We rent procedure robots to hospitals by the week. The units travel by van, are pushed by a new crew every time and get knocked about.
We need a bronchoscopy cart with two robotic arms to stand beside the bed; the monitor and main computers stay on a separate tower.

1. 100 carts a year.
2. One arm works the sheath, the other the scope. They hold both instrument drives on one straight line and feed along it. An elbow must be able to move clear of bed or staff while its instrument stays still.
3. Each arm carries 3 kg, both at once, with the drive's centre line 700 mm beyond the front of the base.
4. Both arms rise and sink together under power: at least 300 mm of travel at 30 mm/s.
5. Our instruments fit an 80 mm round face with five fluted rotary drivers, 11 mm across, at 60° steps on a 46 mm circle (0.3 Nm steady, 0.5 Nm peak). The sixth place reads a 125 kHz tag. A 6.0 mm sheath passes through the middle.
6. Stowed: at most 1,000 mm long, 700 mm wide, 1,150 mm high and 400 kg.
7. Staff can push it over 10 mm sills and keep it straight in corridors. One person sets it firmly on an uneven floor within a minute, by foot and without power.
8. Once set, it stays upright with both arms stretched and loaded to any side, and a 220 N push at 1 m height.
9. After a stop or power loss, arms and lift hold still. Staff can then free one arm at a time by hand, even unplugged.
10. 100 to 240 V, at most 1,000 W, IEC 60320 C14 inlet; designed to IEC 60601-1.
11. It is wiped with disinfectant and splashed with saline. No cables outside the arms, and no openings that trap fingers.
12. A technician can exchange an arm joint as one unit, and reach the base electronics with the arms still on.

**Design reasoning**

**What the reach does to the cart**

I take x forward-negative from the lift screw. The base ends at x = -453 and the shoulder axis stands at x = -358. Shoulder to elbow is 348 mm, elbow to wrist 352 and wrist to drive centre line 207, together 907 mm. The drive therefore reaches 812 mm beyond the base.

An arm weighs about 8 kg beyond its shoulder (estimate). Level and stretched, the payload asks 3 × 9.81 × 0.907 = 27 Nm of the shoulder and the arm itself about 36 Nm: 63 Nm. That number sizes the joints; both arms' weight beyond the feet sizes the base.

**Choices that shape the cart**

| Question | Option that loses | Chosen, and why |
|---|---|---|
| Standing still | Braked castors: each wheel pair touches down 28 mm from its stem, so the cart can still creep round | Four hydraulic feet |
| Uneven floor | Feet at four corners rock once the rams are at their stops | Two front feet 420 mm apart; two rear ones 60 mm apart, acting as one leg |
| Low mass | Steel frame with loose ballast, which stiffens nothing | One iron casting that is both frame and ballast |
| Lift | Telescopic column, which would carry handle and screen up too | Fixed column with a slot in each side |
| Lift screw | Trapezoidal, about 30 % efficient: 1.2 Nm needed, 1.07 Nm available from this drive | Ball screw with power-off brakes |
| Arm axes | Six: the elbow has only a few places for a given drive pose | Seven: the elbow swings while the drive stays still |
| Feeding | A slide at the drive: each kilogram adds 8.9 Nm at the shoulder | The arms themselves move along the line |
| Wrist joints | The large joint throughout: its bought parts alone, 3 × 0.425 kg more at 0.7 m, add 8.8 Nm | A smaller joint for the last three axes |

**Keeping the cart upright**

The chassis has a 30 mm deck on a pocketed keel that reaches down to 40 mm above the floor. The keel's 80 kg or so lies about 0.15 m inside the line from a front foot to the rear leg, worth 80 × 9.81 × 0.15 = 120 Nm against rolling.

I estimate 300 Nm in hand against pitching with both arms forward. Rolling takes about 450 Nm, less some 120 Nm for both arms out sideways. The push asks 220 Nm. The narrow tripod is the price of standing without rocking. If it does tip, castors outside the feet and 8 mm off the floor catch it after a few degrees.

The feet travel 22 mm to the floor and then lift the cart 8 mm. Four 28 mm pistons at 30 mm stroke take 74 cm³; the pump gives 6 cm³, so about twelve strokes. A front foot carries about 1 kN, or 1.6 MPa. With the return spring that is roughly 220 N at the middle of the pedal. Lifting the pedal with the toe opens a separate throttled valve, so treading can only raise the cart.

**Joints against their loads**

| Axes | Worst holding load, payload centred in the head | Reducer's limit for average torque | Brake at the output |
|---|---|---|---|
| Base roll, shoulder | 63 Nm | 64 Nm | 0.7 × 160 = 112 Nm |
| Upper arm roll, elbow | 32 Nm | 64 Nm | 112 Nm |
| Forearm roll, wrist bend | 9.7 Nm | 14 Nm | 0.2 × 100 = 20 Nm |

Wrist roll carries less than wrist bend. Each joint is a frameless motor, strain wave reducer, crossed roller bearing and power-off brake round a hollow shaft. The large motor gives 0.55 Nm, so at 160:1 the reducer must pass 63 / 88 = 72 %. Cold grease could spoil that; it is the tightest point of the arm.

The base joint's bearing also sees about 75 Nm of tilt. Gauges on the output cup measure torque, and two magnetic encoders read motor and output.

**Lift and carriage**

Carriage, arms and payloads weigh about 450 N. The motor's 0.64 Nm through 50:30 gears and a 5 mm lead gives 1.07 × 2π × 0.9 / 0.005 = 1,200 N. The load turns the screw back with 450 × 0.005 / 2π = 0.36 Nm; a 1 Nm brake sits on the screw itself, so the gears are not in the holding path. The motor has its own brake too.

A 14 mm bracket passes through each 17 mm slot. Each stretched arm pitches its bracket with about 119 Nm, which two pins 66 mm apart take at 1.8 kN each. Sprung steel bands close the slots. A guide plate backs both edges of each band, so that a finger can't push it in.

**Pieces and processes at 100 carts a year**

| Pieces | Material | Process and what it asks |
|---|---|---|
| Chassis | Cast iron | Sand casting; 2° draft, top and seats machined |
| Spine, ribs, shelves | Steel S235 | Laser-cut plate; seats milled where rails and screw need them |
| Saddle, brackets, beam | Aluminium 6061-T6 | Milled; dowels set the brackets |
| Arm links, head housings, handle | Aluminium A356 | Sand casting; 4 mm link walls, bored sleeves |
| Joint housings, rings, hubs | Aluminium 7075-T6 and 6061-T6, stainless 303 | Turned; seat and thread in one chucking where they must run true |
| Column cover with deck | PP V0 | Rotation-moulded in one piece, 4 mm wall, openings routed |
| Bumper, skirt, carriage shells | ABS V0, ABS | Thermoformed; 3° draft |
| Rear panel, carriage face | ABS V0, ABS | Routed from plate |
| Bezel, cord hanger, lead guides | PA12 | Sintered |
| Lift gears | Steel C45 | Turned and hobbed |
| Drive flanges and outputs | Stainless 303 | Turned, then milled |

The polypropylene cover grows about 1.3 mm in height over 15 °C. It is therefore fixed only at its foot and keeps 4 mm from the handle. Motors, reducers, bearings, rails, screw, castors, hydraulics and power units are bought.

**Power, stops and cables**

At full load the arms take 2 × 48 × 4 = 384 W. The lift motor gives 0.64 Nm at 800 rpm, or 54 W, and takes about 100 W with its losses. The logic supply gives at most 150 W. With supplies of 90 % and a transformer of 95 % efficiency that draws 634 / 0.855 = 742 W. Two contactors in series cut the 48 V after a stop, and every brake closes. A button under each head frees that arm alone from a battery, for 10 s at most. The hand then carries 63 / 0.907 = 70 N, plus reducer friction.

One cable per arm hangs in a loop inside the column and plugs in as the bracket goes on. From there leads run from board to board through the joints' 8 mm bores.

**Assembly and service**

Joints and drives are built aside, then each arm from shoulder to head. Castors, feet and heavy electronics go on the chassis; lift drive, spine and tray follow. The cover is lowered over them, then come rear panel, console, carriage and arms.

For service a joint comes free under its band and unplugs, though everything beyond it comes off first. With panel, console and foot screws off and the carriage wound up, the cover slides up 340 mm. The deck plate under it then unscrews and opens the base.

**Check against the brief**

1. Volume: processes suit 100 a year; not costed.
2. Common line, free elbow: seven axes allow it; accuracy to be tested.
3. Reach met, 812 mm. At the 700 mm asked, a straight arm with 3 kg takes about 63 × 795 / 907 = 55 Nm of the 64 Nm. At full stretch the 3 kg isn't shown: only 1 Nm is spare, on an estimated arm mass, and less if the payload's centre lies in front of the flange. The arm must be weighed before release. Lifting is to be tested warm and cold; if the reducer passes too little, the large motor must grow.
4. Lift met: 332 mm between the limit switches (342 mm between the buffers), 40 mm/s.
5. Instrument face met: 80 mm across, five 11 mm outputs at 60° steps on a 46 mm circle, tag reader, 14 mm guide bore. Output torque to be tested.
6. Met: 864 × 607 × 1,011 mm, at most 356.4 kg. Travel by van isn't shown: only their brakes hold the stowed arms, so the shock on reducers and bearings has to be worked out and tested.
7. Direction locks are fitted. A sill needs a run-up: half the weight up 10 mm is 17 J. Sills and setting time to be tested. Keeping it still until it is set is missed: no castor has a brake, and the feet reach the floor only after about nine strokes, so on a ramp or tail lift the cart can run away. Before release the two rear castors must get foot brakes. It must first be shown that their levers clear skirt and wheel guards, and that a foot reaches them even with the wheels swung in under the base.
8. Stability: estimates exceed 220 Nm; to be tested.
9. Holding met by the brake torques above. Hand force to be tested. Freeing an arm safely is missed: the arm joints have no mechanical end stops, so a freed arm can be turned too far and twist its leads, and a torn one could leave it locked over the patient. Before release each joint must get a fixed stop just beyond its working range; room for it between the joint's halves, and its strength against the motor, have to be worked out.
10. C14 inlet met; 742 W calculated. At 100 V the transformer's 115 V winding passes 1,000 × 100 / 115 = 870 VA, enough on paper; to be tested there, as is IEC 60601-1. The full voltage range stays open: the model has no changeover between the 115 V and 230 V windings, and must get one.
11. No arm cable shows and the slots are closed; sealing to be tested. The rear panel's 5 mm vents keep fingers out but not a splash; they need a baffle, which isn't drawn yet. Still to be worked out are the room for a finger between folding links, and whether ABS and stainless 303 withstand disinfectant and saline.
12. Met, with the dismantling described.

The model still lacks the foot brakes on the rear castors (point 7), the fixed stops in the arm joints (point 9), the changeover between the mains windings (point 10) and the baffle behind the vents (point 11).

design.py (build123d, millimetres) builds the pieces and their assembly, and ends with product, the parts list, where each made piece names the folder of its shop programs. Its other words: bodies: what moves as one, the first standing still; joins: how the copies of a body hold; joints: a tree, each at 0 in the pose drawn; stops: copies that meet at the end of a range; couples: gears, screws, belts and cables; followers: pushed along until they touch; rolls: how it runs on the floor; springs: their two ends; cables: drawn only; order: each copy with the way it comes from, and how far; show: about six seconds of the product at work; along: threaded on before the wire is fixed; yearly: how many are made in a year; spec: the ratings, loads, sizes and flows of such a product; drives: what moves each axis; tools: tool points with their payload. Part 1 of 5:

FILE: design.py
"""Two-arm robotic bronchoscopy cart: castor base, lift column, carriage and two seven-axis arms with instrument drives."""

import bisect
import collections
import functools
import itertools
import math
from types import SimpleNamespace

from build123d import *


X, Y, Z = Vector(1, 0, 0), Vector(0, 1, 0), Vector(0, 0, 1)
ON_FLOOR = (Align.CENTER, Align.CENTER, Align.MIN)
CUT = Mode.SUBTRACT
SIDES = (-1, 1)

# Screws in the arms, the lift and the castors are set with thread locker
# Metric threads: pitch, clearance hole, socket head diameter, counterbore
PITCH = {2: 0.4, 2.5: 0.45, 3: 0.5, 4: 0.7, 5: 0.8, 6: 1, 8: 1.25, 10: 1.5, 12: 1.75, 16: 2}
CLEAR = {2: 2.4, 2.5: 2.9, 3: 3.4, 4: 4.5, 5: 5.5, 6: 6.6, 8: 9, 10: 11, 12: 13.5}
HEAD = {2: 3.8, 2.5: 4.5, 3: 5.5, 4: 7, 5: 8.5, 6: 10, 8: 13, 10: 16, 12: 18}
COUNTERBORE = {4: 8, 5: 10, 6: 11, 8: 15}
HEX_KEY = {2.5: 2, 3: 2.5, 4: 3, 5: 4, 6: 5, 8: 6, 10: 8, 12: 10}
CLINCH = {3: (4.2, 6.3, 1.5), 4: (5.4, 7.9, 2), 5: (6.4, 8.7, 2)}  # self-clinching nuts: shank, body, height
SUNK_HEAD = 2.24  # ISO 10642 head over thread diameter
LEAD_IN, EDGE_BREAK = 0.4, 0.3
DIAMOND_LAND, DIAMOND_FLANK = 0.25, 30  # a diamond pin's two lands as a share of its diameter, and the angle of its relieved flanks
DIAMOND_STEP = 2  # its shank is so much thicker than its head, and is shut in by the piece that it locates
SLIP, TIGHT, SNUG, BOND = 0.04, 0.02, 0.08, 0.06  # on the diameter: pilot play, press, press of a plastic, glue gap

# ---------------------------------------------------------------- base
BASE_FRONT, BASE_REAR, BASE_HALF = -453, 244, 303.5
BASE_WIDEST_AT, BASE_SIDE_R, BASE_FRONT_R, BASE_CORNER_R = -170, 1940, 1400, 103
BUMPER_FOOT, BUMPER_WALL, BUMPER_FLANGE, BUMPER_LIP, BUMPER_STEP, BUMPER_BEVEL, BUMPER_EDGE_R, BUMPER_ROOT_R, BUMPER_DRAFT = 134, 4, 48, 12, 3, 8, 8, 2, 3
COVER_WALL, COVER_TOP_R, COVER_INSIDE_R, DECK_INSET, DECK_FOOT = 4, 10, 2.4, 19, 232
GASKET, GASKET_SEAT = (8, 2), 1.5  # the foam strip under the deck's edge, and what it is squeezed to
DECK_TOP, BUMPER_TOP = DECK_FOOT + COVER_WALL, DECK_FOOT - GASKET_SEAT
CHASSIS_FOOT, CHASSIS_THICK, CHASSIS_INSET, SEAT_DEEP, CAST_DRAFT, CAST_R = 140, 25, 14, 5, 2, 4  # what hangs under the chassis lies on seats milled into it
CHASSIS_TOP, SLAB_FOOT = CHASSIS_FOOT + CHASSIS_THICK, CHASSIS_FOOT - SEAT_DEEP
KEEL_FOOT, KEEL_REAR, KEEL_INSET, PUMP_BAY, PUMP_SEAT = 40, 80, 10, (-6, 108), (5, 162, 84)
# Round pockets leave no wall of the keel over 60 thick; two more hold feet
KEEL_POCKET, KEEL_ROW = 52, (-335, -230, -64)
KEEL_PAIRS = [(-297, 58), (-218, 87), (-186, 147), (-143, 39), (-138, 200), (-122, 118), (-67, 184), (-59, 90), (11, 190), (13, 121)]
KEEL_CLAMPS = [(-283, 0), (-267, -101), (-267, 101), (-113, 0), (-38, -139), (-38, 139)]  # holes by which it is held while the deck is faced
SKIRT_WALL, SKIRT_INSET, SKIRT_FRONT, SKIRT_REAR, SKIRT_DRAFT, SKIRT_EDGE_R, SKIRT_CORNER_R = 3, 38, -390, 226, 3, 8, 20
SKIRT_FOOT, SKIRT_TOP = KEEL_FOOT - SKIRT_WALL, SLAB_FOOT - 1
SKIRT_SCREWS = [(x, side * y) for x, y in ((-350, 55), (-102, 225), (55, 85)) for side in SIDES]
BUMPER_PILLARS = [(x, side * y) for x, y in ((-406, 130), (-170, 268), (140, 238)) for side in SIDES]
DECK_PLATE_REAR, DECK_PLATE, POST_WINDOW = -58, 5, (44, 32)
DECK_PILLARS = [(-388, 0), (-227, -25)] + [(x, side * y) for x, y in ((-335, 228), (-105, 235), (-68, 95)) for side in SIDES]
DECK_POSTS, DECK_POST, POST_HEAD = [(x, side * y) for x, y in ((-384, 118), (-274, 222), (118, 217)) for side in SIDES], 14, (26, 3)
CASTORS = [(-363, -200, 0), (-363, 200, 0), (206, -166, 180), (206, 166, 180)]  # x and y of the stem, heading of the trail
WHEEL, WHEEL_WIDE, WHEEL_GAP, HUB_CAP, TRAIL, CASTOR_ROOM = 100, 28, 48, 68, 28, 102
CASTOR_STEM, CASTOR_COLLAR, CASTOR_PEG, CASTOR_NUT = 16, 40, (14, 5), 8  # the peg's place and diameter
GUARD_AT, GUARD_THICK, GUARD_HALF, GUARD_TOP, GUARD_TOE, GUARD_SCREWS, GUARD_RIB = -25, 5, 34, 104, (-38, 6), (70, 90), (5, 2)
# The cart stands as on a tripod: the rear pair of feet is one leg, and their rubber pads take up the floor between them
FEET = [(x, side * y) for x, y in ((-210, 210), (186, 30)) for side in SIDES]
FOOT, FOOT_CLEAR, FOOT_HOLE, FOOT_STUD, FOOT_PAD, PAD_STUD = 36, 22, 40, 12, 8, (8, 10)
PEDAL_PIVOT, PEDAL_PIN, PEDAL_SWING, LEVER_THICK, LEVER_HUB, LEVER_NOSE, LEVER_SLOT, LEVER_SLOT_FOOT = Vector(140, 0, 70), 10, 20, 10, 14, 10, 22, 50
# Trodden down, the pedal only pumps. Lifted with the toe, a land on its lever pushes the release valve's pin, and the cart sinks through the valve's throttle
PEDAL_LIFT, LEVER_LAND = 4, (195, 220, 106)  # degrees; the land's ends and height
VALVE_X, VALVE, VALVE_LONG, VALVE_PIN, VALVE_FREE, VALVE_STROKE = 205, 22, 26, 6, 1.5, 4
CLEVIS, CLEVIS_BOLTS = (30, 40), 11
PEDAL_X, PEDAL_LONG, PEDAL_WIDE, PEDAL_CORNER_R, PEDAL_FOOT, PEDAL_THICK, PEDAL_RIM, PEDAL_DISH, PEDAL_SCREWS = 290, 80, 104, 18, 144, 10, 10, 2, (274, 304)
PUMP_X, PUMP_FOOT, PUMP_BOLTS, PUMP_PORT, PLUNGER_FOOT, PLUNGER_HEAD = 95, 116, (76, 30), (70, 0), 72, 4
PLUNGER, PLUNGER_STROKE, PUMP_BARREL, TANK = 22, 16, 31, (16, 68, 72)  # 6 cm3 a stroke, so a dozen fill the rams' 74; the tank (front, rear, width) holds 200
PEDAL_SPRING = (2.8, 38, 3.5, 52)  # wire, outside, active coils, free length

# ---------------------------------------------------------------- column
COLUMN_FRONT, COLUMN_REAR, COLUMN_HALF, COLUMN_CORNER_R, COLUMN_SWEEP_R = -33, BASE_REAR - DECK_INSET, 130, 45, 80
SLOT_X, SLOT_WIDE, SLOT_FOOT, SLOT_TOP = 36, 17, 344, 838
RECESS_X, RECESS_WIDE, RECESS_DEEP, RECESS_FOOT, RECESS_TOP = 42, 66, 10, 322, 860
REAR_DOOR, TOP_HATCH, OPENING_R = (168, 640, 580), (224, 208, 102), 8  # size, size, middle
# The cover is held at its foot only. It takes up no water, and 15 degrees of warmth make it 1.3 taller; above the foot it floats between its gaskets
COVER_GAP, RIB_GAP, PANEL_GAP, COVER_SLOT = 4, 3, 1, (11, 15)  # to the handle, the ribs and the rear panel; the slots round the panel's spacers
DOOR_GASKET, DOOR_GASKET_PATH = (6, 1.5), (204, 644, 578)  # a foam strip, wide and thick, squeezed by a third; the opening that it frames
HATCH_GASKET = (8, 4.5)
SEAM_R, SEAM_SWEEP, SEAM = 70, 52, (1.5, 1)  # the seam that curves up from the rear panel's top; width and depth
PANEL_THICK, PANEL_FLOOR, PANEL_FOOT_HALF, PANEL_TOP = 12, 5, 196, 907
PANEL_SCREWS, PANEL_SPACER, SPACER_SEAT = (300, 590, 880), (5.3, 8), 4
INLET, HANGER = (55, 395), (0, 858)  # y, z
UMBILICAL, POWER_BUTTON, STOP_BUTTON, FAN = (-40, 395), (-60, 735), (-60, 790), (0, 680)  # the stop stands beside the cord's coil, in sight and reach through the handle
INLET_CUT, INLET_SCREWS, INLET_MOUTH = (28.5, 32, 3.5), 36, 5.5  # IEC 60320 C14 above a drawer for two 5 x 20 fuses
PANEL_THREADS, RING_NUT = {UMBILICAL: (24, 1), POWER_BUTTON: (16, 1), STOP_BUTTON: (22, 1)}, 4
FAN_SIZE, FAN_PITCH, VENT, VENT_PITCH, VENT_LOW = 80, 71.5, (58, 5), 10, 305
HANGER_LONG, HANGER_CORE, HANGER_RIM, HANGER_WALL, HANGER_SCREWS, CORD, CORD_TURNS = 84, 76, 96, 3, 52, 9, 8
ARM_HIGH, LIFT_RANGE = 455, (-32, 310)  # the arm roots when stowed, and the travel from there that the slots allow

# Lift
SCREW_LEAD = 5
SPINE_FRONT, SPINE_THICK, SPINE_HALF, SPINE_TOP, RAIL_SEAT = 91, 20, 88, 869, 92
SPINE_MID, SPINE_REAR = SPINE_FRONT + SPINE_THICK / 2, SPINE_FRONT + SPINE_THICK
SPINE_CLAMPS = (520, 800)  # holes by which it is held while the rail seats are cut
PLATE, RIB_REAR, RIB_ARM, RIB_NOSE, RIB_HEEL = 12, COLUMN_REAR - COVER_WALL - RIB_GAP, 920, (-4, 208), (190, 240, 270)
RIB_Y = SPINE_HALF + PLATE / 2
RIB_BOLTS, RIB_FEET, SPINE_FEET, SHELF_BOLTS = (200, 415, 655, 820), (135, 170), (-55, 55), (-60, 60)
RIB_WINDOWS = [(152, 230, 56, 60), (180, 500, 44, 150), (180, 740, 44, 150)]  # x, z, wide, high
RAIL_Y, RAIL_FOOT, RAIL_LONG, RAIL_PITCH, RAIL_END = 55, 318, 550, 60, 35  # HGR25
RAIL_WIDE, RAIL_HIGH, BLOCK_HIGH, BLOCK_WIDE, BLOCK_LONG, BLOCK_BOLTS, BLOCK_Z = 23, 22, 40, 48, 84, 35, 48  # HGH25CA; 13 of rail are left when the saddle meets a buffer
SADDLE_REAR, SADDLE_THICK, SADDLE_HALF, SADDLE_HIGH = RAIL_SEAT - BLOCK_HIGH, 25, 97, 168
# Each arm's cable parts at the saddle's edge: the bracket's dowels lead its plug into the socket there
CONNECTOR_FLANGE, CONNECTOR_SCREWS, CONNECTOR_NOSE, CONNECTOR_LONG, CONNECTOR_NOTCH, CABLE_WINDOW = (12, 23, 2), 17, (8, 12), 14, (8, 35), (54, 79, 18)
SADDLE_FRONT = SADDLE_REAR - SADDLE_THICK
GUIDE_Y, GUIDE_FRONT, GUIDE_PLAY = RIB_Y + PLATE, 8, 1
BAND_Y, BAND_WIDE, BAND_THICK, CLIP_Z, CLIP, REEL, REEL_HIGH, REEL_SCREWS = GUIDE_Y + PLATE / 2 + 0.2, 44, 0.1, 65, (14, 24, 1), 22, 16, 66
DRIVE_FOOT, DRIVE_PLATE, SHELF_HALF, BUFFER_AT, BUFFER = 200, (-50, 84), 111.5, (40, -50), 20
DRIVE_TOP, SHELF_TOP = DRIVE_FOOT + PLATE, SPINE_TOP + PLATE
DRIVE_SPACERS, SHELF_CABLE_HOLES = [(x, side * 72) for x in (-38, 72) for side in SIDES], [(-14, side * 83) for side in SIDES]
FRAME_PIN, SPINE_PINS, DRIVE_PINS = 8, (-25, 25), [(-40, side * 45) for side in SIDES]  # dowels that hold the screw's two supports in line with the rails
FRAME_PIN_LONG, FRAME_PIN_PROUD, FRAME_PIN_DEEP = 24, 11, 15  # the spine's; one of each pair is a diamond pin
ARM_CABLE, GROMMET, LOOP_WIDE, LOOP_DROP = 6, 18, 40, 60
MODULE, PINION_TEETH, WHEEL_TEETH, BACKLASH, GEAR_FOOT, GEAR_WIDE, GEAR_HUB = 1.5, 30, 50, 0.1, 170, 14, 10
LIFT_MOTOR_ANGLE, MOTOR_FLANGE, MOTOR_PILOT, MOTOR_PCD, MOTOR_SHAFT = 72, 60, 50, 70, 14  # 60 mm servo flange
SUPPORT_PILOT, SUPPORT_PCD, SUPPORT_FLATS, SUPPORT_BORE, SCREW, SCREW_END = 40, 50, 52, 15, 20, 12  # FK15 and FF15 supports
FIXED_SUPPORT, FLOATING_SUPPORT, SUPPORT_SPACER, LOCK_NUT, SCREW_BRAKE = (15, 17), (8, 9), 10, 8, 22  # flange and pilot of each; the spacer makes room for the lock nut
KEYS, KEY_LONG, KEY_Z = {12: (4, 2.5, 1.8), 14: (5, 3, 2.3)}, 16, 185  # DIN 6885 by shaft: width, depth in the shaft, depth in the hub
NUT_BODY, NUT_PCD, NUT_BLOCK, NUT_BLOCK_BOLTS = 36, 47, (50, 76, 40), (28, 10)  # SFU2005 nut
CORNERS = (45, 135, 225, 315)
LIMIT_SWITCHES = [ARM_HIGH + end + side * (SADDLE_HIGH / 2 - 5) for side, end in zip(SIDES, LIFT_RANGE)]  # each sees the saddle 5 before its buffer
EARTH_STUD, EARTH_LUG = (70, 183), 1.6

# Electrics
TRAY_X, TRAY_FOOT, TRAY_TOP, TRAY_THICK, TRAY_FLANGE, TRAY_BOLTS = 130, 372, 895, 2.5, 24, (390, 875)
TRANSFORMER, TRANSFORMER_Z, SAFETY_BOARD, SAFETY_BOARD_Z, BOARD_THICK, BOARD_PILLAR = (150, 70), 260, (120, 80), 600, 1.6, 8
# Bought units: long, wide, high; the two ears stand at the ends of the length
UNITS = {"Motor supply": (295, 127, 41), "Logic supply": (159, 97, 30), "Arm controller": (160, 130, 45), "Network switch": (120, 80, 30),
         "Lift drive": (130, 55, 48), "Contactor": (56, 45, 48), "Display computer": (130, 110, 36), "Battery": (130, 76, 26), "Arm terminal": (40, 26, 34)}
BASE_UNITS = [("Motor supply", -145, 0, 90), ("Logic supply", 10, -195, 0), ("Network switch", 10, 195, 0), ("Arm controller", -310, -100, 90), ("Arm controller", -310, 100, 90)]
TRAY_UNITS = [("Lift drive", 0, 430, 0), ("Contactor", -40, 510, 90), ("Contactor", 40, 510, 90), ("Battery", 0, 692, 0), ("Display computer", 0, 800, 0)]
SHELF_UNITS = [("Arm terminal", 55, side * 74, 0) for side in SIDES]
EAR, EAR_THICK = 10, 2

# ---------------------------------------------------------------- console, in its own tilted frame
CONSOLE_HIGH, CONSOLE_TILT = 963, 7.7
CONSOLE = Plane(Location((0, 0, CONSOLE_HIGH), (0, CONSOLE_TILT, 0)))
LOOP_FRONT, LOOP_REAR, LOOP_HALF, LOOP_R, GRIP_HIGH, GRIP_THICK = -86, 394, 237, 92, 38, 9
RIM_WIDE, RIM_HIGH, RIM_DIP, HANDLE_PARTING, HANDLE_PLATE, HANDLE_REAR = 38, 40, 25, 5, 9, 226
HANDLE_BOLTS, BEZEL_SCREWS = (12, 192), [(x, side * 138) for x in (-20, 160) for side in SIDES]
HANDLE_SPOT_FACE = (13, 1.5)  # diameter and depth; it takes the cast skin from under each bolt's head
HANDLE_WAY, LIGHT_WAY, WAY_COLLAR = (150, 45, 24), (-26, 45, 4), 6  # x, y and diameter of the cables' holes; how far the grommet stands up
BEZEL_GASKET, BEZEL_LEDGE, ROCKER_GASKET, ROCKER_SEAT = (3, 3), (2, 2), 1, 0.8  # the ledge's height over the plate and its thickness; the rocker's gasket, free and squeezed
BEZEL_HALF, BEZEL_TOP, BEZEL_FLAT, BEZEL_REAR, BEZEL_WALL = 150, 37, 172, 241, 3
SCREEN_X, SCREEN, SCREEN_GLASS, SCREEN_LEDGE, SCREEN_DEEP = 52, (178, 259), 1.5, 5, 12
ROCKER_X, ROCKER = 158, (22, 44)
LIGHT_X, LIGHT = -44, (8, 280, 3)

# ---------------------------------------------------------------- carriage
CARRIAGE_Y, ARM_SPACING = -24, 372
FACE_LONG, FACE_HIGH, FACE_THICK, FACE_EDGE_R, CAP, CAP_HIGH, CAP_SEAT, CAP_SCREWS = 502, 146, 13, 3, 85, 16, (76, 5), 50
CAP_RING, CAP_RING_Z = (73.5, 1.5), -2.3  # O-ring that holds the cap
CAP_LEAD_IN, CAP_LEAD_ANGLE, CAP_LEAD_R = 1.5, 20, 0.5  # the seat's lead-in for that ring (ISO 3601-2): its length, its angle to the bore and the radius of both its edges
BEAM_LONG, BEAM_HIGH, BEAM_THICK, ROOT_PILOT, ROOT_PCD = 478, 122, 22, 30, 64
BRACKET_HIGH, BRACKET_INNER, BRACKET_OUTER, BRACKET_WEB, BRACKET_FLANGE, BRACKET_R = 100, 134, 148, 14, (20, 86), 10.5
BRACKET_BOLTS, BEAM_BOLTS, BAR_SCREWS, BAR = (-42, -24, 24, 42), (100, (-36, 0, 36)), (55, 54), (14, 150, 46)
BRACKET_PIN, BRACKET_PINS = 6, (-33, 33)  # a dowel and a diamond pin take each arm's pitching moment, 1.8 kN each, which is 130 MPa on the pin's land
BRACKET_PIN_LONG, BRACKET_PIN_PROUD, BRACKET_PIN_DEEP = 20, 10, 12
SHELL_WALL, SHELL_DRAFT, SHELL_FRONT, SHELL_GAP, SHELL_SEAM = 3, 3, -111, 2.5, 0.5
BEAM_REAR = SHELL_FRONT + BEAM_THICK
# Control sections of a carriage shell: x, near side, far side, height over the seam, near and far edge radius
SHELL_ROWS = [(-118, -273, 225, 71, 70, 70), (-102, -273, 225, 71, 70, 70), (-88, -272, 223, 69, 66, 66), (-78, -268, 216, 68, 60, 58), (-72, -245, 202, 67, 46, 44),
              (-62, -200, 185, 65, 26, 26), (-56, -178, 177, 64, 18, 18), (-42, -176, 176, 63, 16, 16), (-10, -176, 176, 62, 16, 16), (25, -176, 176, 61, 16, 16), (42, -176, 176, 61, 16, 16),
              (54, -176, 176, 61, 16, 16), (63, -171, 171, 56, 14, 14), (63, -160, 160, 45, 9, 9)]

# ---------------------------------------------------------------- arms
BASE_SEAM, HEAD_NECK = -218, 90  # x of the first seam; head's axis above the last seam
# Axis: range each way from the straight arm, turn of the next link when straight, sense of the angle
AXES = {"base roll": (170, 0, 1), "shoulder": (120, 180, -1), "upper arm roll": (170, 0, 1), "elbow": (150, 180, 1), "forearm roll": (170, 0, 1), "wrist bend": (120, 180, 1), "wrist roll": (170, 90, 1)}
ARMS = {"near": -1, "far": 1}
STOWED = {"near": (0, 87, 0, 120, 0, 118, 46), "far": (0, 85, 0, 118.5, 0, 115.5, 42)}
PAYLOAD = 3
HEAD_BARREL, HEAD_MOUTH, HEAD_REAR, HEAD_CORNER_R, HEAD_BLEND, HEAD_BORE, HEAD_LIP = 80, -64, 43, 24, 6, 62, 10
BUTTON_BELOW, BUTTON, BUTTON_THREAD = 54, 12, (10, 0.75)
FLANGE_THICK, FLANGE_SPIGOT, FLANGE_PCD, FLANGE_ANGLES, SCOPE_WAY, GUIDE_TUBE = 10, 4, 70, (30, 150, 210, 330), 17, 19
LATCH_NOTCH, LATCH_ANGLES, LATCH_FLOOR = (9, 2.5), (90, 270), 6.5  # wide and deep, in the flange's rim
# The head is shut against saline and disinfectant: a flush seal at each output, and O-rings, squeezed by a fifth, on the flange's spigot and the guide tube
OUTPUT_SEAL, FLANGE_RING, GUIDE_RING, GUIDE_RING_IN, RING_GROOVE, GUIDE_BORE, HEAD_BACK = (6, 10, 2), (HEAD_BORE, 1.5), (16, 1.5), 3, 2, 14, 7
OUTPUT_PCD, OUTPUT_ANGLES, OUTPUT, OUTPUT_HIGH, OUTPUT_FLUTES = 46, (60, 120, 180, 240, 300), 11, 8.5, 8
READER, READER_HIGH, CONTACT_PCD, CONTACT_ANGLES, CONTACT_HEAD = 15, 13, 58, (-26, 26), (6, 3)
COIL, COIL_LONG, COIL_TOP = 4, 17, READER_HIGH - 3  # the reader's antenna
OUTPUT_BEARING, DRIVE_THREAD, POST_PCD, POST_ANGLES, POST_LONG, HEAD_BOARD = (5, 10, 6), (12, 1), 52, (90, 270), 75, 60
LINK_WALL, MOUTH_LAND = 4, 2
BIG, SLIM = 42.5, 32.5  # radius of the large and the small joints
# Control sections of a link, from its barrel round to its tube: inner x, y, outer x, y, half height
SHOULDER_ROWS = [(BIG, 0, -BIG, 0, BIG), (BIG, 2, -BIG, 16, BIG), (43, 4, -BIG, 40, BIG), (44, 6, -26, 60, BIG), (47, 7, 8, 62, 42),
                 (53, 5, 42, 63, 42), (63, -11, 63, 65, 42), (76, -19.5, 76, 65.5, BIG), (93, -19.5, 93, 65.5, BIG), (107, -19.5, 107, 65.5, BIG)]
LOWER_ROWS = [(BIG, 0, -BIG, 0, BIG), (BIG, 2, -BIG, 12, BIG), (43, 5, -BIG, 34, BIG), (45, 8, -27, 48, BIG), (50, 9, 5, 51, 42),
              (58, 8, 42, 57, 41), (74, 1, 74, 64, 41), (102, -8, 102, 72, 42), (128, -10.5, 128, 74.5, BIG), (146, -10.5, 146, 74.5, BIG)]
UPPER_ROWS = [(BIG, 0, -BIG, 0, BIG), (BIG, 2, -BIG, 12, BIG), (43, 5, -BIG, 34, BIG), (46, 9, -27, 49, BIG), (52, 11, 5, 53, 42),
              (62, 9, 45, 58, 41), (82, -2, 82, 65, 41), (114, -9, 114, 72, 42), (146, -9.5, 146, 75.5, BIG), (169, -9.5, 169, 75.5, BIG)]
FOREARM_ROWS = [(BIG, 0, -BIG, 0, BIG), (BIG, 2, -BIG, 12, BIG), (43, 4, -BIG, 34, BIG), (46, 7, -27, 49, BIG), (52, 9, 8, 51, 42),
                (66, 8, 52, 52, 40), (106, -1, 106, 51, 36), (155, -13, 155, 49, 33), (204, -17.5, 204, 47.5, SLIM), (235, -17.5, 235, 47.5, SLIM)]
WRIST_ROWS = [(SLIM, 0, -SLIM, 0, SLIM), (SLIM, 1, -SLIM, 11, SLIM), (33, 3, -SLIM, 32, SLIM), (34, 4, -21, 44, SLIM), (37, 5, 4, 44, SLIM),
              (41, 3, 28, 40, 32), (47, -12, 46, 29, 31), (56, -44, 59, 20, SLIM), (72, -45.5, 72, 19.5, SLIM), (91, -45.5, 91, 19.5, SLIM)]

# ---------------------------------------------------------------- joint actuators
# z = 0 is the gap between the two halves and the output faces +z.
# flex (pilot, boss), clamp (its flange and edge radius), hub_screw, hub_pcd and pin (circle, angle) are those of the CSG-20 and CSG-14 component sets.
# A sleeve has no screw at 0, where the link's own tube would block the driver; the gap also clocks it.
# The large joint holds 63 Nm with the arm level and loaded; its brake gives 112, its eight hub screws 158, and its bearing bears 212 of tilt.
LARGE = SimpleNamespace(
    name="Large", skin=2 * BIG, band=33, out_edge=11.5, seat=75, collar=2, link_screw=(3, 8), link_angles=range(30, 360, 30), out_screws=6.8, in_screws=-17,
    gear=70, gear_pcd=62, gear_screw=(3, 40), gear_angles=range(15, 360, 30), spline=(-6, -13.5), cup=50.8, cup_floor=15.5, ratio=160, flex=(16, 32), clamp=(34, 1.4),
    roller=(35, 60, 10), seal=(40, 47, 4), spanner=(54.5, 2), nose=66, neck=58, floor=5, hub_screw=(5, 30), hub_pcd=24, hub_angles=range(0, 360, 45), pin=(27, 22.5), window=(14, 52),
    stator=(56, 31, 11, 17), seat_flange=3, brake=55, brake_long=10, brake_pcd=49, lead_pcd=48, board=58, board_screw=(2, 20), watts=100, rated=64, peak=120, speed=30)
SMALL = SimpleNamespace(
    name="Small", skin=2 * SLIM, band=26, out_edge=9.5, seat=55, collar=1.5, link_screw=(2.5, 6), link_angles=range(45, 360, 90), out_screws=5.4, in_screws=-13,
    gear=50, gear_pcd=44, gear_screw=(3, 30), gear_angles=range(22, 360, 45), spline=(-4.5, -10.5), cup=35.6, cup_floor=13, ratio=100, flex=(11, 23), clamp=(24.5, 1.2),
    roller=(25, 41, 8), seal=(30, 37, 4), spanner=(39.6, 1.5), nose=46, neck=40.5, floor=3, hub_screw=(4, 25), hub_pcd=17, hub_angles=range(0, 360, 60), pin=(18.5, 30), window=(7, 38),
    stator=(38, 24, 8, 12), seat_flange=2, brake=38, brake_long=8, brake_pcd=34, lead_pcd=32, board=44, board_screw=(2, 18), watts=45, rated=14, peak=36, speed=60)
BAND_WALL, BAND_SLIT, BAND_GRIP, SLEEVE_PLAY, SPLIT, FINE_PITCH = 1.5, 0.5, 0.2, 1, 0.5, 0.75
ROTOR_BEARING, SHAFT_BORE, SHAFT_MIDDLE, CABLE_TUBE, LINER_LONG = (15, 21, 4), 11, 17, (10, 8), 14  # 6702
HUB_PIN, HUB_FLANGE, HUB_PILOT, RELIEF, NIP, WINDOW_ANGLES = 3, 1.5, 1, 1.2, 0.3, range(30, 360, 60)  # NIP: how far the output bearing stands proud of its seats
BRAKE_SEAT, STANDOFF, STANDOFF_ANGLES, LEAD_ANGLE, LEAD_HOLE, SHAFT_FLAT = 5, 3, (90, 210, 330), 270, 2.8, 7
# The two encoders face opposite sides of the joint board. The motor ring gives its sensor, under its rim, 42 to 63 mT, and the output disc's sensor 2 mT
# against that disc's 28; the disc gives the motor's sensor under 0.1 mT. Each is bonded over a 0.4 foil laid on its sensor, and comes off when warmed.
MOTOR_RING, OUTPUT_DISC, OUTPUT_SENSOR_R, ENCODER_GAP = (21, 2), (29.5, 1.2), 11.24, 1.3  # outside and thickness; the gap is from the board
SOCKET_ANGLE, PIGTAIL_ANGLE, TORQUE_ANGLE, PAD_INSET = 30, 150, 235, 3  # places on the joint board
# The lead guide stands still with the board: its plate covers the output disc, and its bush lines the tube's mouth
LEAD_BUSH, LEAD_PLATE, LEAD_GAP, LEAD_FOOT, LEAD_STRAP = (5.4, 7, 8), (31, 1), 0.5, (6, 4.4, 1), (8, 2.5, 0.8)  # bore, outside, long; across, thick; to the disc; outside, bore, floor; from the middle, long, wall
SLEEVED, CORES = 4, 1.3  # a joint's lead in its sleeve, and one of its six cores
GAUGE, GAUGE_ANGLES, TORQUE_BOARD, TORQUE_BOARD_ANGLE, BOARD_PAD = (6, 7, 0.3), (0, 180), (9, 20), 90, 1
for a in (LARGE, SMALL):
    a.in_edge = a.out_edge - a.band
    a.grip = a.skin - 2 * BAND_WALL
    a.sunk = (a.grip - SLEEVE_PLAY) / 2 - 0.25  # radius at which the link screws' heads lie
    a.roller_end = a.cup_floor + a.roller[2]
    a.nose_end = a.roller_end + a.seal[2] + 0.5
    a.floor_under = a.nose_end + SPLIT
    a.floor_top = a.floor_under + a.floor
    a.hub_end = a.floor_under + HUB_PILOT
    a.boss_top = a.floor_top + HUB_PILOT
    a.wall = a.spline[1] - 2 - ROTOR_BEARING[2]
    a.motor_end = a.wall - 1 - a.stator[3]
    a.brake_face = a.motor_end - BRAKE_SEAT
    a.brake_end = a.brake_face - a.brake_long
    a.board_face = a.brake_end - STANDOFF
    a.board_back = a.board_face - BOARD_THICK
    a.tube_end = a.board_back - ENCODER_GAP - OUTPUT_DISC[1]
    a.guide_back = a.tube_end - LEAD_GAP - LEAD_PLATE[1]
    a.sleeve_start = a.tube_end + LEAD_BUSH[2] - 2


# ================================================================ shared shapes
def sin(angle):
    return math.sin(math.radians(angle))


def cos(angle):
    return math.cos(math.radians(angle))


def polar(diameter, angle, z=0):
    return Vector(diameter / 2 * cos(angle), diameter / 2 * sin(angle), z)


def rod(start, way, length, diameter):
    return Solid.make_cylinder(diameter / 2, length, Plane(Vector(start), z_dir=way))


def block(x, y, z):
    """A box between two values on each axis."""
    return Solid.make_box(*(abs(b - a) for a, b in (x, y, z)), Plane((min(x), min(y), min(z))))


def half_section(points):
    """The half section of a round piece about Z, from (diameter, z) corners."""
    with BuildSketch(Plane.XZ, mode=Mode.PRIVATE) as section:
        with BuildLine():
            Polyline(*[(d / 2, z) for d, z in points], close=True)
        make_face()
    return section.sketch


def turned(profile, holes=()):
    with BuildPart() as piece:
        revolve(half_section(profile), Axis.Z)
        drill(holes)
    return piece.part


def ring_profile(bore, outside, low, high):
    return [(bore, low), (outside, low), (outside, high), (bore, high)]


def ring(bore, outside, low, high):
    return turned(ring_profile(bore, outside, low, high))


def hole(at, along, d, depth, **more):
    """A drilled hole. tap: full thread depth, d being the thread; sink: countersink diameter; bore: (diameter, depth) of a counterbore; ream: a fit."""
    return dict(at=Vector(at), along=Vector(along), d=d, depth=depth, **more)


def tapped(at, along, size, thread, **more):
    """A blind tapped hole, drilled three pitches deeper than its thread."""
    return hole(at, along, size, thread + 3 * PITCH[size], tap=thread, **more)


def tapped_through(at, along, size, thick, **more):
    return hole(at, along, size, thick + 1, tap=thick + 1, through=True, **more)


def clearance(at, along, size, thick, **more):
    return hole(at, along, CLEAR[size], thick + 0.5, **more)


def pin_pair(places, along, size, deep):
    """Reamed for a dowel, and for the shank of a diamond pin."""
    return [hole(at, along, d, deep, ream=True) for at, d in zip(places, (size, size + DIAMOND_STEP))]


def countersunk(at, along, size, thick):
    return clearance(at, along, size, thick, sink=SUNK_HEAD * size)


def counterbored(at, along, size, thick, deep=None):
    return clearance(at, along, size, thick, bore=(COUNTERBORE[size], deep or size + 1))


def thread(male, d, start, end, pitch=None):
    return {"male": male, "d": d, "pitch": pitch or PITCH[d], "from": tuple(start), "to": tuple(end)}


def threads_of(holes):
    return [thread(False, h["d"], h["at"], h["at"] + h["along"] * h["tap"], h.get("pitch")) for h in holes if "tap" in h]


def drilling(h):
    """What a hole takes away."""
    core = h["d"] - h.get("pitch", PITCH.get(h["d"], 0)) if "tap" in h else h["d"]
    steps = [(0, -0.5)]
    if "bore" in h:
        steps += [(h["bore"][0], -0.5), h["bore"], (h["d"], h["bore"][1])]
    elif "sink" in h:
        steps += [(h["sink"], -0.5), (h["sink"], 0), (h["d"], (h["sink"] - h["d"]) / 2)]
    else:
        steps += [(h["d"], -0.5)]
    if h.get("tap", h["depth"]) < h["depth"]:
        steps += [(h["d"], h["tap"]), (core, h["tap"])]
    steps += [(steps[-1][0], h["depth"]), (0, h["depth"] + (0 if h.get("flat") else 0.3 * core))]
    return Plane(h["at"], z_dir=h["along"]) * Solid.revolve(half_section(steps).face(), 360, Axis.Z)


def drill(holes):
    if holes:
        add([drilling(h) for h in holes], mode=CUT)


def plate(plane, outline, thick, holes=()):
    with BuildPart() as piece:
        extrude(plane * outline, amount=thick, dir=plane.z_dir)
        drill(holes)
    return piece.part


def mirrored(half):
    """The corners of an outline that is the same on both sides of its second axis."""
    return half + [(-u, v) for u, v in reversed(half)]


def corners_at(sketch, *points):
    return [v for v in sketch.vertices() if any(math.dist((v.X, v.Y), p) < 0.01 for p in points)]


def blend(rows, count):
    """Sections along the cubic B-spline whose control sections are rows."""
    spans = len(rows) - 3
    knots = [0] * 3 + list(range(spans + 1)) + [spans] * 3

    def section(t):
        k = min(int(t), spans - 1)
        near = list(rows[k:k + 4])
        for level in (1, 2, 3):
            for j in range(3, level - 1, -1):
                share = (t - knots[j + k]) / (knots[j + k + 4 - level] - knots[j + k])
                near[j] = [u + (v - u) * share for u, v in zip(near[j - 1], near[j])]
        return near[3]

    return [section(spans * i / (count - 1)) for i in range(count)]


def evenly(sections, count):
    """So many of a fine row of sections, equally far apart: a loft through uneven sections bulges."""
    run = [0, *itertools.accumulate(math.dist(p[:4], q[:4]) for p, q in zip(sections, sections[1:]))]
    return [sections[min(bisect.bisect_left(run, run[-1] * i / (count - 1)), len(run) - 1)] for i in range(count)]


def neighbours(items, k):
    return items[max(k - 1, 0)], items[min(k + 1, len(items) - 1)]


# ================================================================ covers of the cart
def base_plan(inset):
    """The base seen from above, drawn in from the bumper's lip."""
    with BuildSketch(mode=Mode.PRIVATE) as plan:
        with Locations((BASE_FRONT + BASE_FRONT_R, 0)):
            Circle(BASE_FRONT_R - inset)
        for side in SIDES:
            with Locations((BASE_WIDEST_AT, side * (BASE_HALF - BASE_SIDE_R))):
                Circle(BASE_SIDE_R - inset, mode=Mode.INTERSECT)
        with Locations((BASE_REAR - inset, 0)):
            Rectangle(1000, 1000, align=(Align.MAX, Align.CENTER), mode=Mode.INTERSECT)
        fillet([v for v in plan.vertices() if abs(v.Y) > 100], BASE_CORNER_R - inset)
    return plan.sketch


@functools.cache
def cover_body(wall=0):
    """Deck and column as the closed body that leaves the mould; with a wall, the room inside it."""
    deck = DECK_TOP - wall
    with BuildPart(mode=Mode.PRIVATE) as body:
        with BuildSketch(Plane.XY.offset(deck)):
            Rectangle(1200, 900)
        extrude(amount=2 * wall - 10 * COVER_WALL)
        with BuildSketch(Plane.XY.offset(deck)):
            with Locations((COLUMN_FRONT + wall, 0)):
                RectangleRounded(400, 2 * (COLUMN_HALF - wall), COLUMN_CORNER_R - wall, align=(Align.MIN, Align.CENTER))
        extrude(amount=800)
        fillet([e for e in body.edges() if abs(e.center().Z - deck) < 0.01 and abs(e.center().Y) <= COLUMN_HALF and abs(e.center().X) < 400], COLUMN_SWEEP_R + wall)
        extrude(base_plan(DECK_INSET + wall), amount=1100, mode=Mode.INTERSECT)
        split(bisect_by=CONSOLE.offset(-COVER_GAP - wall), keep=Keep.BOTTOM)
        fillet(body.faces().sort_by(Axis.Z)[-1].edges().sort_by(Axis.X)[:-1], COVER_TOP_R - wall)
        if wall:
            rim = [f for f in body.faces() if f.bounding_box().min.Z < deck - 1]
            fillet(list({e for f in rim for e in f.edges() if e.bounding_box().min.Z > deck - 1}), COVER_INSIDE_R)
        for side in SIDES:
            grow = 2 + 2 * wall * math.tan(math.radians(22.5))
            with BuildSketch(Plane.XZ.offset(side * (COLUMN_HALF + 1 - wall))):
                with Locations((RECESS_X, (RECESS_FOOT + RECESS_TOP) / 2)):
                    SlotOverall(RECESS_TOP - RECESS_FOOT + grow, RECESS_WIDE + grow, rotation=90)
            extrude(amount=-side * (RECESS_DEEP + 1), taper=45, mode=CUT)
        for level, radius in ((COLUMN_HALF - wall, 10 - wall), (COLUMN_HALF - RECESS_DEEP - wall, 6 + wall)):
            fillet([e for e in body.edges() if abs(e.center().X - RECESS_X) < RECESS_WIDE / 2 + 3 and abs(abs(e.center().Y) - level) < 0.01 and RECESS_FOOT - 3 < e.center().Z < RECESS_TOP + 3], radius)
    return body.part


def lift_slot():
    with BuildSketch(mode=Mode.PRIVATE) as slot:
        with Locations((SLOT_X, (SLOT_FOOT + SLOT_TOP) / 2)):
            SlotOverall(SLOT_TOP - SLOT_FOOT, SLOT_WIDE, rotation=90)
    return slot.sketch


def opening(wide, high, u=0, v=0, radius=OPENING_R):
    with BuildSketch(mode=Mode.PRIVATE) as sketch:
        with Locations((u, v)):
            RectangleRounded(wide, high, radius)
    return sketch.sketch


def rear_door():
    return opening(*REAR_DOOR[:2], v=REAR_DOOR[2])


def top_hatch():
    return opening(*TOP_HATCH[:2], u=TOP_HATCH[2], radius=3)


def panel_screws():
    return [(side * RIB_Y, z) for z in PANEL_SCREWS for side in SIDES]


def cover_slots():
    return [opening(*COVER_SLOT, y, z, 4) for y, z in panel_screws()]


def framing_strip(plane, strip, wide, high, u=0, v=0, radius=3):
    """A strip laid round an opening of these sizes."""
    with BuildPart() as gasket:
        with BuildSketch(plane):
            add(opening(wide + 2 * strip[0], high + 2 * strip[0], u, v, radius + strip[0]))
            add(opening(wide, high, u, v, radius), mode=CUT)
        extrude(amount=strip[1])
    return gasket.part


def hatch_gasket():
    return framing_strip(Plane.XY.offset(-HATCH_GASKET[1]), HATCH_GASKET, *TOP_HATCH)


def door_gasket():
    return framing_strip(Plane.XY.offset(-PANEL_THICK - DOOR_GASKET[1]), DOOR_GASKET, *DOOR_GASKET_PATH[:2], v=DOOR_GASKET_PATH[2])


def seam_arc():
    return CenterArc((COLUMN_REAR, PANEL_TOP + SEAM_R), SEAM_R, -90, -SEAM_SWEEP, mode=Mode.PRIVATE).edge()


def cover_seam():
    with BuildSketch(mode=Mode.PRIVATE) as seam:
        SlotArc(seam_arc(), SEAM[0])
    return seam.sketch


def make_column_cover():
    with BuildPart() as cover:
        add(cover_body())
        add(cover_body(COVER_WALL), mode=CUT)
        split(bisect_by=Plane.XY.offset(DECK_FOOT))
        extrude(Plane.XZ * lift_slot(), amount=COLUMN_HALF, both=True, mode=CUT)
        for window in (rear_door(), *cover_slots()):
            extrude(Plane.YZ.offset(COLUMN_REAR) * window, amount=2 * COVER_WALL, both=True, mode=CUT)
        extrude(CONSOLE.offset(-COVER_GAP) * top_hatch(), amount=2 * COVER_WALL, both=True, mode=CUT)
        for side in SIDES:
            extrude(Plane.XZ.offset(side * COLUMN_HALF) * cover_seam(), amount=SEAM[1], both=True, mode=CUT)
    return cover.part


def deck_post_profile():
    """Spin-welded under the deck and screwed down from below the chassis."""
    top, (head, thick) = DECK_FOOT - CHASSIS_TOP, POST_HEAD
    return [(0, 0), (DECK_POST - 2 * LEAD_IN, 0), (DECK_POST, LEAD_IN), (DECK_POST, top - 2 * thick), (head, top - thick), (head, top), (0, top)]


def deck_post_holes():
    return [tapped((0, 0, 0), Z, 6, 18)]


def make_deck_post():
    return turned(deck_post_profile(), deck_post_holes())


def deck_gasket():
    with BuildPart() as gasket:
        with BuildSketch(Plane.XY.offset(BUMPER_TOP)):
            add(base_plan(DECK_INSET))
            add(base_plan(DECK_INSET + GASKET[0]), mode=CUT)
        extrude(amount=GASKET[1])
    return gasket.part


DECK_PLATE_PLANE = Plane.XY.offset(BUMPER_TOP - BUMPER_WALL)


def deck_plate_outline():
    """Fills the bumper's opening under the flat of the deck, and bears whoever steps there."""
    with BuildSketch(mode=Mode.PRIVATE) as outline:
        add(base_plan(BUMPER_FLANGE + 1))
        split(bisect_by=Plane.YZ.offset(DECK_PLATE_REAR), keep=Keep.BOTTOM)
        add([opening(*POST_WINDOW, x, y) for x, y in DECK_POSTS if x < DECK_PLATE_REAR], mode=CUT)
    return outline.sketch


def deck_plate_holes():
    return [countersunk(DECK_PLATE_PLANE.from_local_coords((x, y, DECK_PLATE)), -Z, 4, DECK_PLATE) for x, y in DECK_PILLARS]


def make_deck_plate():
    return plate(DECK_PLATE_PLANE, deck_plate_outline(), DECK_PLATE, deck_plate_holes())


@functools.cache
def bumper_body(wall=0):
    """With a wall, the room inside."""
    drop, inset = wall * math.tan(math.radians((45 + BUMPER_DRAFT) / 2)), wall - 1
    lip = BUMPER_FOOT + BUMPER_LIP - drop
    levels = [BUMPER_FOOT - 2 * BUMPER_LIP, lip - BUMPER_STEP, lip, BUMPER_TOP - BUMPER_BEVEL - drop, BUMPER_TOP - wall]
    with BuildPart(mode=Mode.PRIVATE) as body:
        for low, high, taper in zip(levels, levels[1:], (BUMPER_DRAFT, 45, BUMPER_DRAFT, 45)):
            extrude(Plane.XY.offset(low) * base_plan(inset), amount=high - low, taper=taper)
            inset += (high - low) * math.tan(math.radians(taper))
        for level in levels[1:]:
            fillet([e for e in body.edges() if abs(e.center().Z - level) < 0.01], BUMPER_ROOT_R + wall if level == lip else BUMPER_EDGE_R - wall)
    return body.part


def bumper_holes():
    return [countersunk((x, y, BUMPER_TOP), -Z, 4, BUMPER_WALL) for x, y in BUMPER_PILLARS]


def make_bumper():
    with BuildPart() as bumper:
        add(bumper_body())
        add(bumper_body(BUMPER_WALL), mode=CUT)
        split(bisect_by=Plane.XY.offset(BUMPER_FOOT))
        extrude(base_plan(BUMPER_FLANGE), amount=2 * BUMPER_TOP, mode=CUT)
        drill(bumper_holes())
    return bumper.part


def skirt_plan(inset, rear, corner):
    """The room under the chassis that the castors leave free as they swivel."""
    with BuildSketch(mode=Mode.PRIVATE) as plan:
        add(base_plan(SKIRT_INSET + inset))
        with Locations(((CASTORS[0][0] + CASTORS[2][0]) / 2, 0)):
            Rectangle(CASTORS[2][0] - CASTORS[0][0], 2 * BASE_HALF, mode=Mode.INTERSECT)
        with Locations((SKIRT_FRONT + inset, 0)):
            Rectangle(SKIRT_REAR - SKIRT_FRONT - 2 * inset, 2 * CASTORS[3][1], align=(Align.MIN, Align.CENTER))
        for x, y, _ in CASTORS:
            with Locations((x + math.copysign(200, x), y + math.copysign(200, y))):
                RectangleRounded(400 + 2 * (CASTOR_ROOM + inset), 400 + 2 * (CASTOR_ROOM + inset), CASTOR_ROOM + inset, mode=CUT)
        split(bisect_by=Plane.YZ.offset(rear), keep=Keep.BOTTOM)
        ends = plan.vertices().group_by(Axis.X)
        fillet([v for v in plan.vertices() if v in ends[0] or v in ends[-1] or abs(v.Y) > CASTORS[1][1] + 10], corner)
    return plan.sketch


@functools.cache
def skirt_body(wall=0):
    """With a wall, the room inside."""
    top = SKIRT_TOP + 20
    with BuildPart(mode=Mode.PRIVATE) as body:
        extrude(Plane.XY.offset(top) * skirt_plan(wall - 1, BASE_REAR, SKIRT_CORNER_R - wall), amount=top - SKIRT_FOOT - wall, dir=-Z, taper=SKIRT_DRAFT)
        fillet(body.edges().group_by(Axis.Z)[0], SKIRT_EDGE_R - wall)
    return body.part


def skirt_holes():
    return [clearance((x, y, SKIRT_FOOT), Z, 6, SKIRT_WALL) for x, y in SKIRT_SCREWS]


def lever_slot():
    return opening(40, LEVER_SLOT, u=SKIRT_REAR, radius=LEVER_SLOT / 2 - 0.5)


def make_skirt():
    with BuildPart() as skirt:
        add(skirt_body())
        add(skirt_body(SKIRT_WALL), mode=CUT)
        split(bisect_by=Plane.XY.offset(SKIRT_TOP), keep=Keep.BOTTOM)
        add([rod((x, y, 0), Z, KEEL_FOOT + 1, FOOT_HOLE) for x, y in FEET], mode=CUT)
        extrude(Plane.XY.offset(LEVER_SLOT_FOOT) * lever_slot(), amount=CHASSIS_FOOT, mode=CUT)
        drill(skirt_holes())
    return skirt.part

def shell_section(x, near, far, high, near_r, far_r):
    """Points across a carriage shell, from below its seam on the near side over the top to the far side."""
    points = []
    for side, y, r in ((-1, near, near_r), (1, far, far_r)):
        flank = [(y, z) for z in (-12, (high - r - 12) / 2)]
        edge = [(y - side * r * (1 - cos(angle)), high - r + r * sin(angle)) for angle in range(0, 91, 15)]
        top = [(edge[-1][0] * share, high) for share in (0.9, 0.7, 0.25)]
        points += [Vector(x - v * sin(SHELL_DRAFT), u - side * v * sin(SHELL_DRAFT), v) for u, v in flank + edge + top][::-side]
    return points


@functools.cache
def shell_body(wall=0):
    """The outside of the upper carriage shell, seam at z = 0; with a wall, the room inside it."""
    grid, sections = [shell_section(*row) for row in evenly(blend(SHELL_ROWS, 2000), 44)], []
    steps = [(b - a).length ** 0.5 for a, b in zip(grid[-9], grid[-9][1:])]
    end = Vector(1, 0, sin(SHELL_DRAFT)).normalized()
    for k, points in enumerate(grid):
        before, after = neighbours(grid, k)
        along = [end] * len(points) if k == 0 else [q - p for p, q in zip(before, after)]
        normals = [end if k == len(grid) - 1 else way.cross(neighbours(points, i)[1] - neighbours(points, i)[0]).normalized() for i, way in enumerate(along)]
        points = [p - normal * wall for p, normal in zip(points, normals)]
        sections.append(Wire([Edge.make_spline(points, parameters=[sum(steps[:i]) for i in range(len(points))]), Edge.make_line(points[-1], points[0])]))
    return Solid.make_loft(sections)


def column_notch():
    half = COLUMN_HALF + SHELL_GAP
    return opening(2 * half, 2 * half, u=COLUMN_FRONT - SHELL_GAP + half, radius=COLUMN_CORNER_R + SHELL_GAP)


def carriage_shell(lower):
    with BuildPart() as shell:
        add(shell_body())
        split(bisect_by=Plane.XY.offset(SHELL_SEAM / 2))
        split(bisect_by=Plane.YZ.offset(SHELL_FRONT + SHELL_SEAM / 2))
        add(shell_body(SHELL_WALL), mode=CUT)
        extrude(column_notch(), amount=FACE_HIGH, mode=CUT)
        if lower:
            mirror(about=Plane.XY, mode=Mode.REPLACE)
    return shell.part


def make_upper_shell():
    return carriage_shell(False)


def make_lower_shell():
    return carriage_shell(True)


def make_shell_bar():
    """Bonded inside a shell and screwed to the beam."""
    thick, long, foot = BAR
    with BuildPart() as bar:
        add(block((BEAM_REAR, BEAM_REAR + thick), (-long / 2, long / 2), (foot, FACE_HIGH)))
        add(Pos(0, 0, -BOND) * shell_body(SHELL_WALL), mode=Mode.INTERSECT)
        drill([hole((BEAM_REAR, side * BAR_SCREWS[0], BAR_SCREWS[1]), X, 2.8, thick + 1) for side in SIDES])
    return bar.part


# ================================================================ base, inside
def keel_plan():
    with BuildSketch(mode=Mode.PRIVATE) as plan:
        add(skirt_plan(KEEL_INSET, KEEL_REAR, 15))
        add(opening(200, PUMP_BAY[1], u=PUMP_BAY[0] + 100, radius=15), mode=CUT)
        fillet(corners_at(plan, *[(KEEL_REAR, side * PUMP_BAY[1] / 2) for side in SIDES]), 15)
    return plan.sketch


def chassis_casting(stock):
    """A deck on a honeycombed keel, which stiffens it between the castors and the feet; with machining stock on top."""
    with BuildPart(mode=Mode.PRIVATE) as casting:
        extrude(Plane.XY.offset(SLAB_FOOT) * base_plan(CHASSIS_INSET + 1), amount=CHASSIS_TOP + stock - SLAB_FOOT)
        extrude(Plane.XY.offset(SLAB_FOOT) * keel_plan(), amount=SLAB_FOOT - KEEL_FOOT, dir=-Z)
        with BuildSketch(Plane.XY.offset(KEEL_FOOT)):
            with Locations([(x, 0) for x in KEEL_ROW] + [(x, side * y) for x, y in KEEL_PAIRS for side in SIDES] + [foot for foot in FEET if foot[0] < KEEL_REAR]):
                Circle(KEEL_POCKET / 2)
        extrude(amount=SLAB_FOOT - KEEL_FOOT, mode=CUT)
        draft(casting.faces().filter_by(Plane.XY, reverse=True), Plane.XY.offset(SLAB_FOOT), -CAST_DRAFT)
        ceilings = lambda: casting.faces().filter_by(Plane.XY).group_by(Axis.Z)[1].sort_by(SortBy.AREA)
        fillet(ceilings()[-1].inner_wires()[0].edges(), CAST_R)
        chamfer(ceilings()[:-1].edges(), CAST_R)
    return casting.part


def pump_seat():
    front, rear, wide = PUMP_SEAT
    return opening(rear - front, wide, u=(front + rear) / 2, radius=10.5)


def chassis_seats():
    """Spot faces for the castors' collars, the feet and the release valve."""
    return [hole((x, y, SLAB_FOOT), Z, size, SEAT_DEEP, flat=True) for (x, y, *_), size in [*((p, CASTOR_COLLAR + 2) for p in CASTORS + FEET), ((VALVE_X, 0), VALVE + 4)]]


def unit_frame(plane, u, v, turn):
    return plane.location * Location((u, v, 0), turn)


def ear_holes(name):
    return [clearance((side * (UNITS[name][0] + EAR) / 2, 0, EAR_THICK), -Z, 4, EAR_THICK) for side in SIDES]


def ear_points(plane, units):
    return [(unit_frame(plane, *place) * Pos(h["at"].X, 0)).position for name, *place in units for h in ear_holes(name)]


CHASSIS_FACE, SHELF_FACE = Plane.XY.offset(CHASSIS_TOP), Plane.XY.offset(SHELF_TOP)


def from_below(size, places):
    return [countersunk((x, y, SLAB_FOOT), Z, size, CHASSIS_TOP - SLAB_FOOT) for x, y in places]


def column_bolts():
    """Into the spine and into the ribs."""
    return from_below(10, [(SPINE_MID, y) for y in SPINE_FEET]), from_below(6, [(x, side * RIB_Y) for x in RIB_FEET for side in SIDES])


def clevis_bolts():
    return [clearance((PEDAL_PIVOT.X, side * CLEVIS_BOLTS, CHASSIS_TOP), -Z, 8, CHASSIS_THICK) for side in SIDES]


def pump_bolts():
    return [clearance((PUMP_BOLTS[0], side * PUMP_BOLTS[1], PUMP_FOOT), Z, 6, CHASSIS_FOOT - PUMP_FOOT) for side in SIDES]


def keel_clamps(stock):
    """Each is drilled from both sides."""
    return [hole((x, y, z), way, CLEAR[6], (CHASSIS_TOP - KEEL_FOOT) / 2 + 2) for x, y in KEEL_CLAMPS for z, way in ((KEEL_FOOT, Z), (CHASSIS_TOP + stock, -Z))]


def chassis_holes():
    blind = [(p, 6) for p in BUMPER_PILLARS + DECK_PILLARS] + [(p, 8) for p in DRIVE_SPACERS] + [(tuple(p), 4) for p in ear_points(CHASSIS_FACE, BASE_UNITS)]
    above = [tapped_through((x, y, CHASSIS_TOP), -Z, FOOT_STUD, CHASSIS_THICK) for x, y in [*FEET, (VALVE_X, 0)]] + [tapped((*p[:2], CHASSIS_TOP), -Z, size, 2 * size) for p, size in blind]
    above += [hole((x, y, CHASSIS_TOP), -Z, size, CHASSIS_THICK + 0.5) for (x, y, *_), size in [(PUMP_PORT, 22), *((p, CASTOR_STEM + 0.1) for p in CASTORS)]]
    above += [hole((x, y, CHASSIS_TOP), -Z, FRAME_PIN, 15, ream=True) for x, y in DRIVE_PINS + [(SPINE_MID, y) for y in SPINE_PINS]]
    pegs = [hole((x + CASTOR_PEG[0] * cos(heading), y, CHASSIS_FOOT), Z, CASTOR_PEG[1] + 0.1, 8) for x, y, heading in CASTORS]
    below = [tapped((h["at"].X, h["at"].Y, CHASSIS_FOOT), Z, 6, 14) for h in pump_bolts()] + [tapped((x, y, KEEL_FOOT), Z, 6, 12) for x, y in SKIRT_SCREWS]
    return above + clevis_bolts() + pegs + below + sum(column_bolts(), []) + from_below(6, DECK_POSTS)


def make_chassis():
    with BuildPart() as chassis:
        add(chassis_casting(0))
        extrude(Plane.XY.offset(SLAB_FOOT) * pump_seat(), amount=SEAT_DEEP, mode=CUT)
        drill(keel_clamps(0)[::2] + chassis_seats() + chassis_holes())
        drill(keel_clamps(0)[1::2])
    return chassis.part


def pillar_profile(outside, long, stud):
    """Stands on z = 0, with an M6 stud below."""
    return [(0, -stud), (4.6, -stud), (6, 0.7 - stud), (6, -2), (4.6, -2), (4.6, 0), (outside, 0), (outside, long - LEAD_IN), (outside - 2 * LEAD_IN, long), (0, long)]


PILLAR_STUD = thread(True, 6, Z * -10, Z * -2)
PILLARS = {"bumper": (14, BUMPER_TOP - BUMPER_WALL - CHASSIS_TOP, 4), "stop": (18, ARM_HIGH + LIFT_RANGE[0] - SADDLE_HIGH / 2 - BUFFER - DRIVE_TOP, 6)}  # outside, length, thread at the top


def pillar_holes(long, size):
    return [tapped((0, 0, long), -Z, size, 13)]


def pillar(outside, long, size):
    return turned(pillar_profile(outside, long, 10), pillar_holes(long, size))


def make_bumper_pillar():
    return pillar(*PILLARS["bumper"])


def make_stop_pillar():
    return pillar(*PILLARS["stop"])


# A castor stands on the floor under its stem and trails toward +x
WHEEL_AXLE = Plane((TRAIL, 0, WHEEL / 2), x_dir=X, z_dir=Y)
WHEEL_FACE = WHEEL_GAP / 2 + WHEEL_WIDE


def castor_stem():
    """The peg on its collar sets the locked heading along the cart."""
    collar, top = CHASSIS_FOOT - 10, CHASSIS_TOP + CASTOR_NUT + 3
    with BuildPart() as stem:
        revolve(half_section([(0, collar - 22), (20, collar - 22), (20, collar), (CASTOR_COLLAR, collar), (CASTOR_COLLAR, CHASSIS_FOOT), (CASTOR_STEM, CHASSIS_FOOT), (CASTOR_STEM, top), (0, top)]), Axis.Z)
        add(rod((CASTOR_PEG[0], 0, CHASSIS_FOOT), Z, 6, CASTOR_PEG[1]))
    return stem.part


def guard_holes():
    return [countersunk((GUARD_AT - GUARD_THICK, 0, z), X, 4, GUARD_THICK) for z in GUARD_SCREWS]


def castor_body_holes():
    return [tapped((GUARD_AT, 0, z), X, 4, 13) for z in GUARD_SCREWS]


def castor_body():
    collar = CHASSIS_FOOT - 10
    with BuildPart() as body:
        with BuildSketch(Plane.XZ):
            with Locations((TRAIL, WHEEL / 2)):
                Circle(WHEEL / 2 - 8)
            Polygon((GUARD_AT, 60), (TRAIL + 36, 60), (TRAIL, GUARD_TOP + 10), (GUARD_AT, GUARD_TOP + 10), align=None)
        extrude(amount=WHEEL_GAP / 2 - 0.1, both=True)
        add(rod((0, 0, GUARD_TOP), Z, collar - GUARD_TOP, 46))
        add([rod((0, 0, collar), -Z, 23, 20.1), rod(WHEEL_AXLE.origin - Y * WHEEL_GAP, Y, 2 * WHEEL_GAP, 12.1)], mode=CUT)
        drill(castor_body_holes())
    return body.part


def castor_wheels():
    half = [(0, WHEEL_FACE - 2), (HUB_CAP, WHEEL_FACE - 2), (HUB_CAP, WHEEL_FACE), (WHEEL - 14, WHEEL_FACE), (WHEEL - 3, WHEEL_FACE - 3), (WHEEL, WHEEL_FACE - 7), (WHEEL, WHEEL_GAP / 2 + 4),
            (WHEEL - 6, WHEEL_GAP / 2 + 1), (24, WHEEL_GAP / 2 + 1), (24, WHEEL_GAP / 2), (12, WHEEL_GAP / 2)]
    return turned(half + [(d, -z) for d, z in reversed(half)])


def hub_cap():
    return turned([(0, WHEEL_FACE - 2), (HUB_CAP, WHEEL_FACE - 2), (HUB_CAP, WHEEL_FACE), (HUB_CAP - 6, WHEEL_FACE + 1), (0, WHEEL_FACE + 1.5)])


def guard_back():
    """The guard's rear face, from its toe up."""
    toe, clear = GUARD_TOE
    return [(toe + 4, clear), (GUARD_AT, clear + 8), (GUARD_AT, GUARD_TOP)]


def guard_section(proud):
    front, (toe, clear) = GUARD_AT - GUARD_THICK - proud, GUARD_TOE
    with BuildSketch(Plane.XZ, mode=Mode.PRIVATE) as section:
        Polygon(*guard_back(), (front, GUARD_TOP), (front, 32), (toe - proud, clear), align=None)
        fillet(corners_at(section.sketch_local, (front, 32)), 40)
        fillet(corners_at(section.sketch_local, (front, GUARD_TOP)), 3)
    return section.sketch


def make_wheel_guard():
    """Runs ahead of the stem and sweeps cables from before the wheels; at a sill its toes fold back."""
    wide, proud = GUARD_RIB
    with BuildPart() as guard:
        extrude(guard_section(0), amount=GUARD_HALF, both=True)
        for side in SIDES:
            extrude(Pos(0, side * (GUARD_HALF - wide / 2)) * guard_section(proud), amount=wide / 2, both=True)
        extrude(Plane.YZ * opening(2 * GUARD_HALF - 22, 40), amount=GUARD_TOE[0], mode=CUT)
        drill(guard_holes())
    return guard.part


FOOT_GLAND, FOOT_PISTON = FOOT_CLEAR + 14, CHASSIS_FOOT - 20
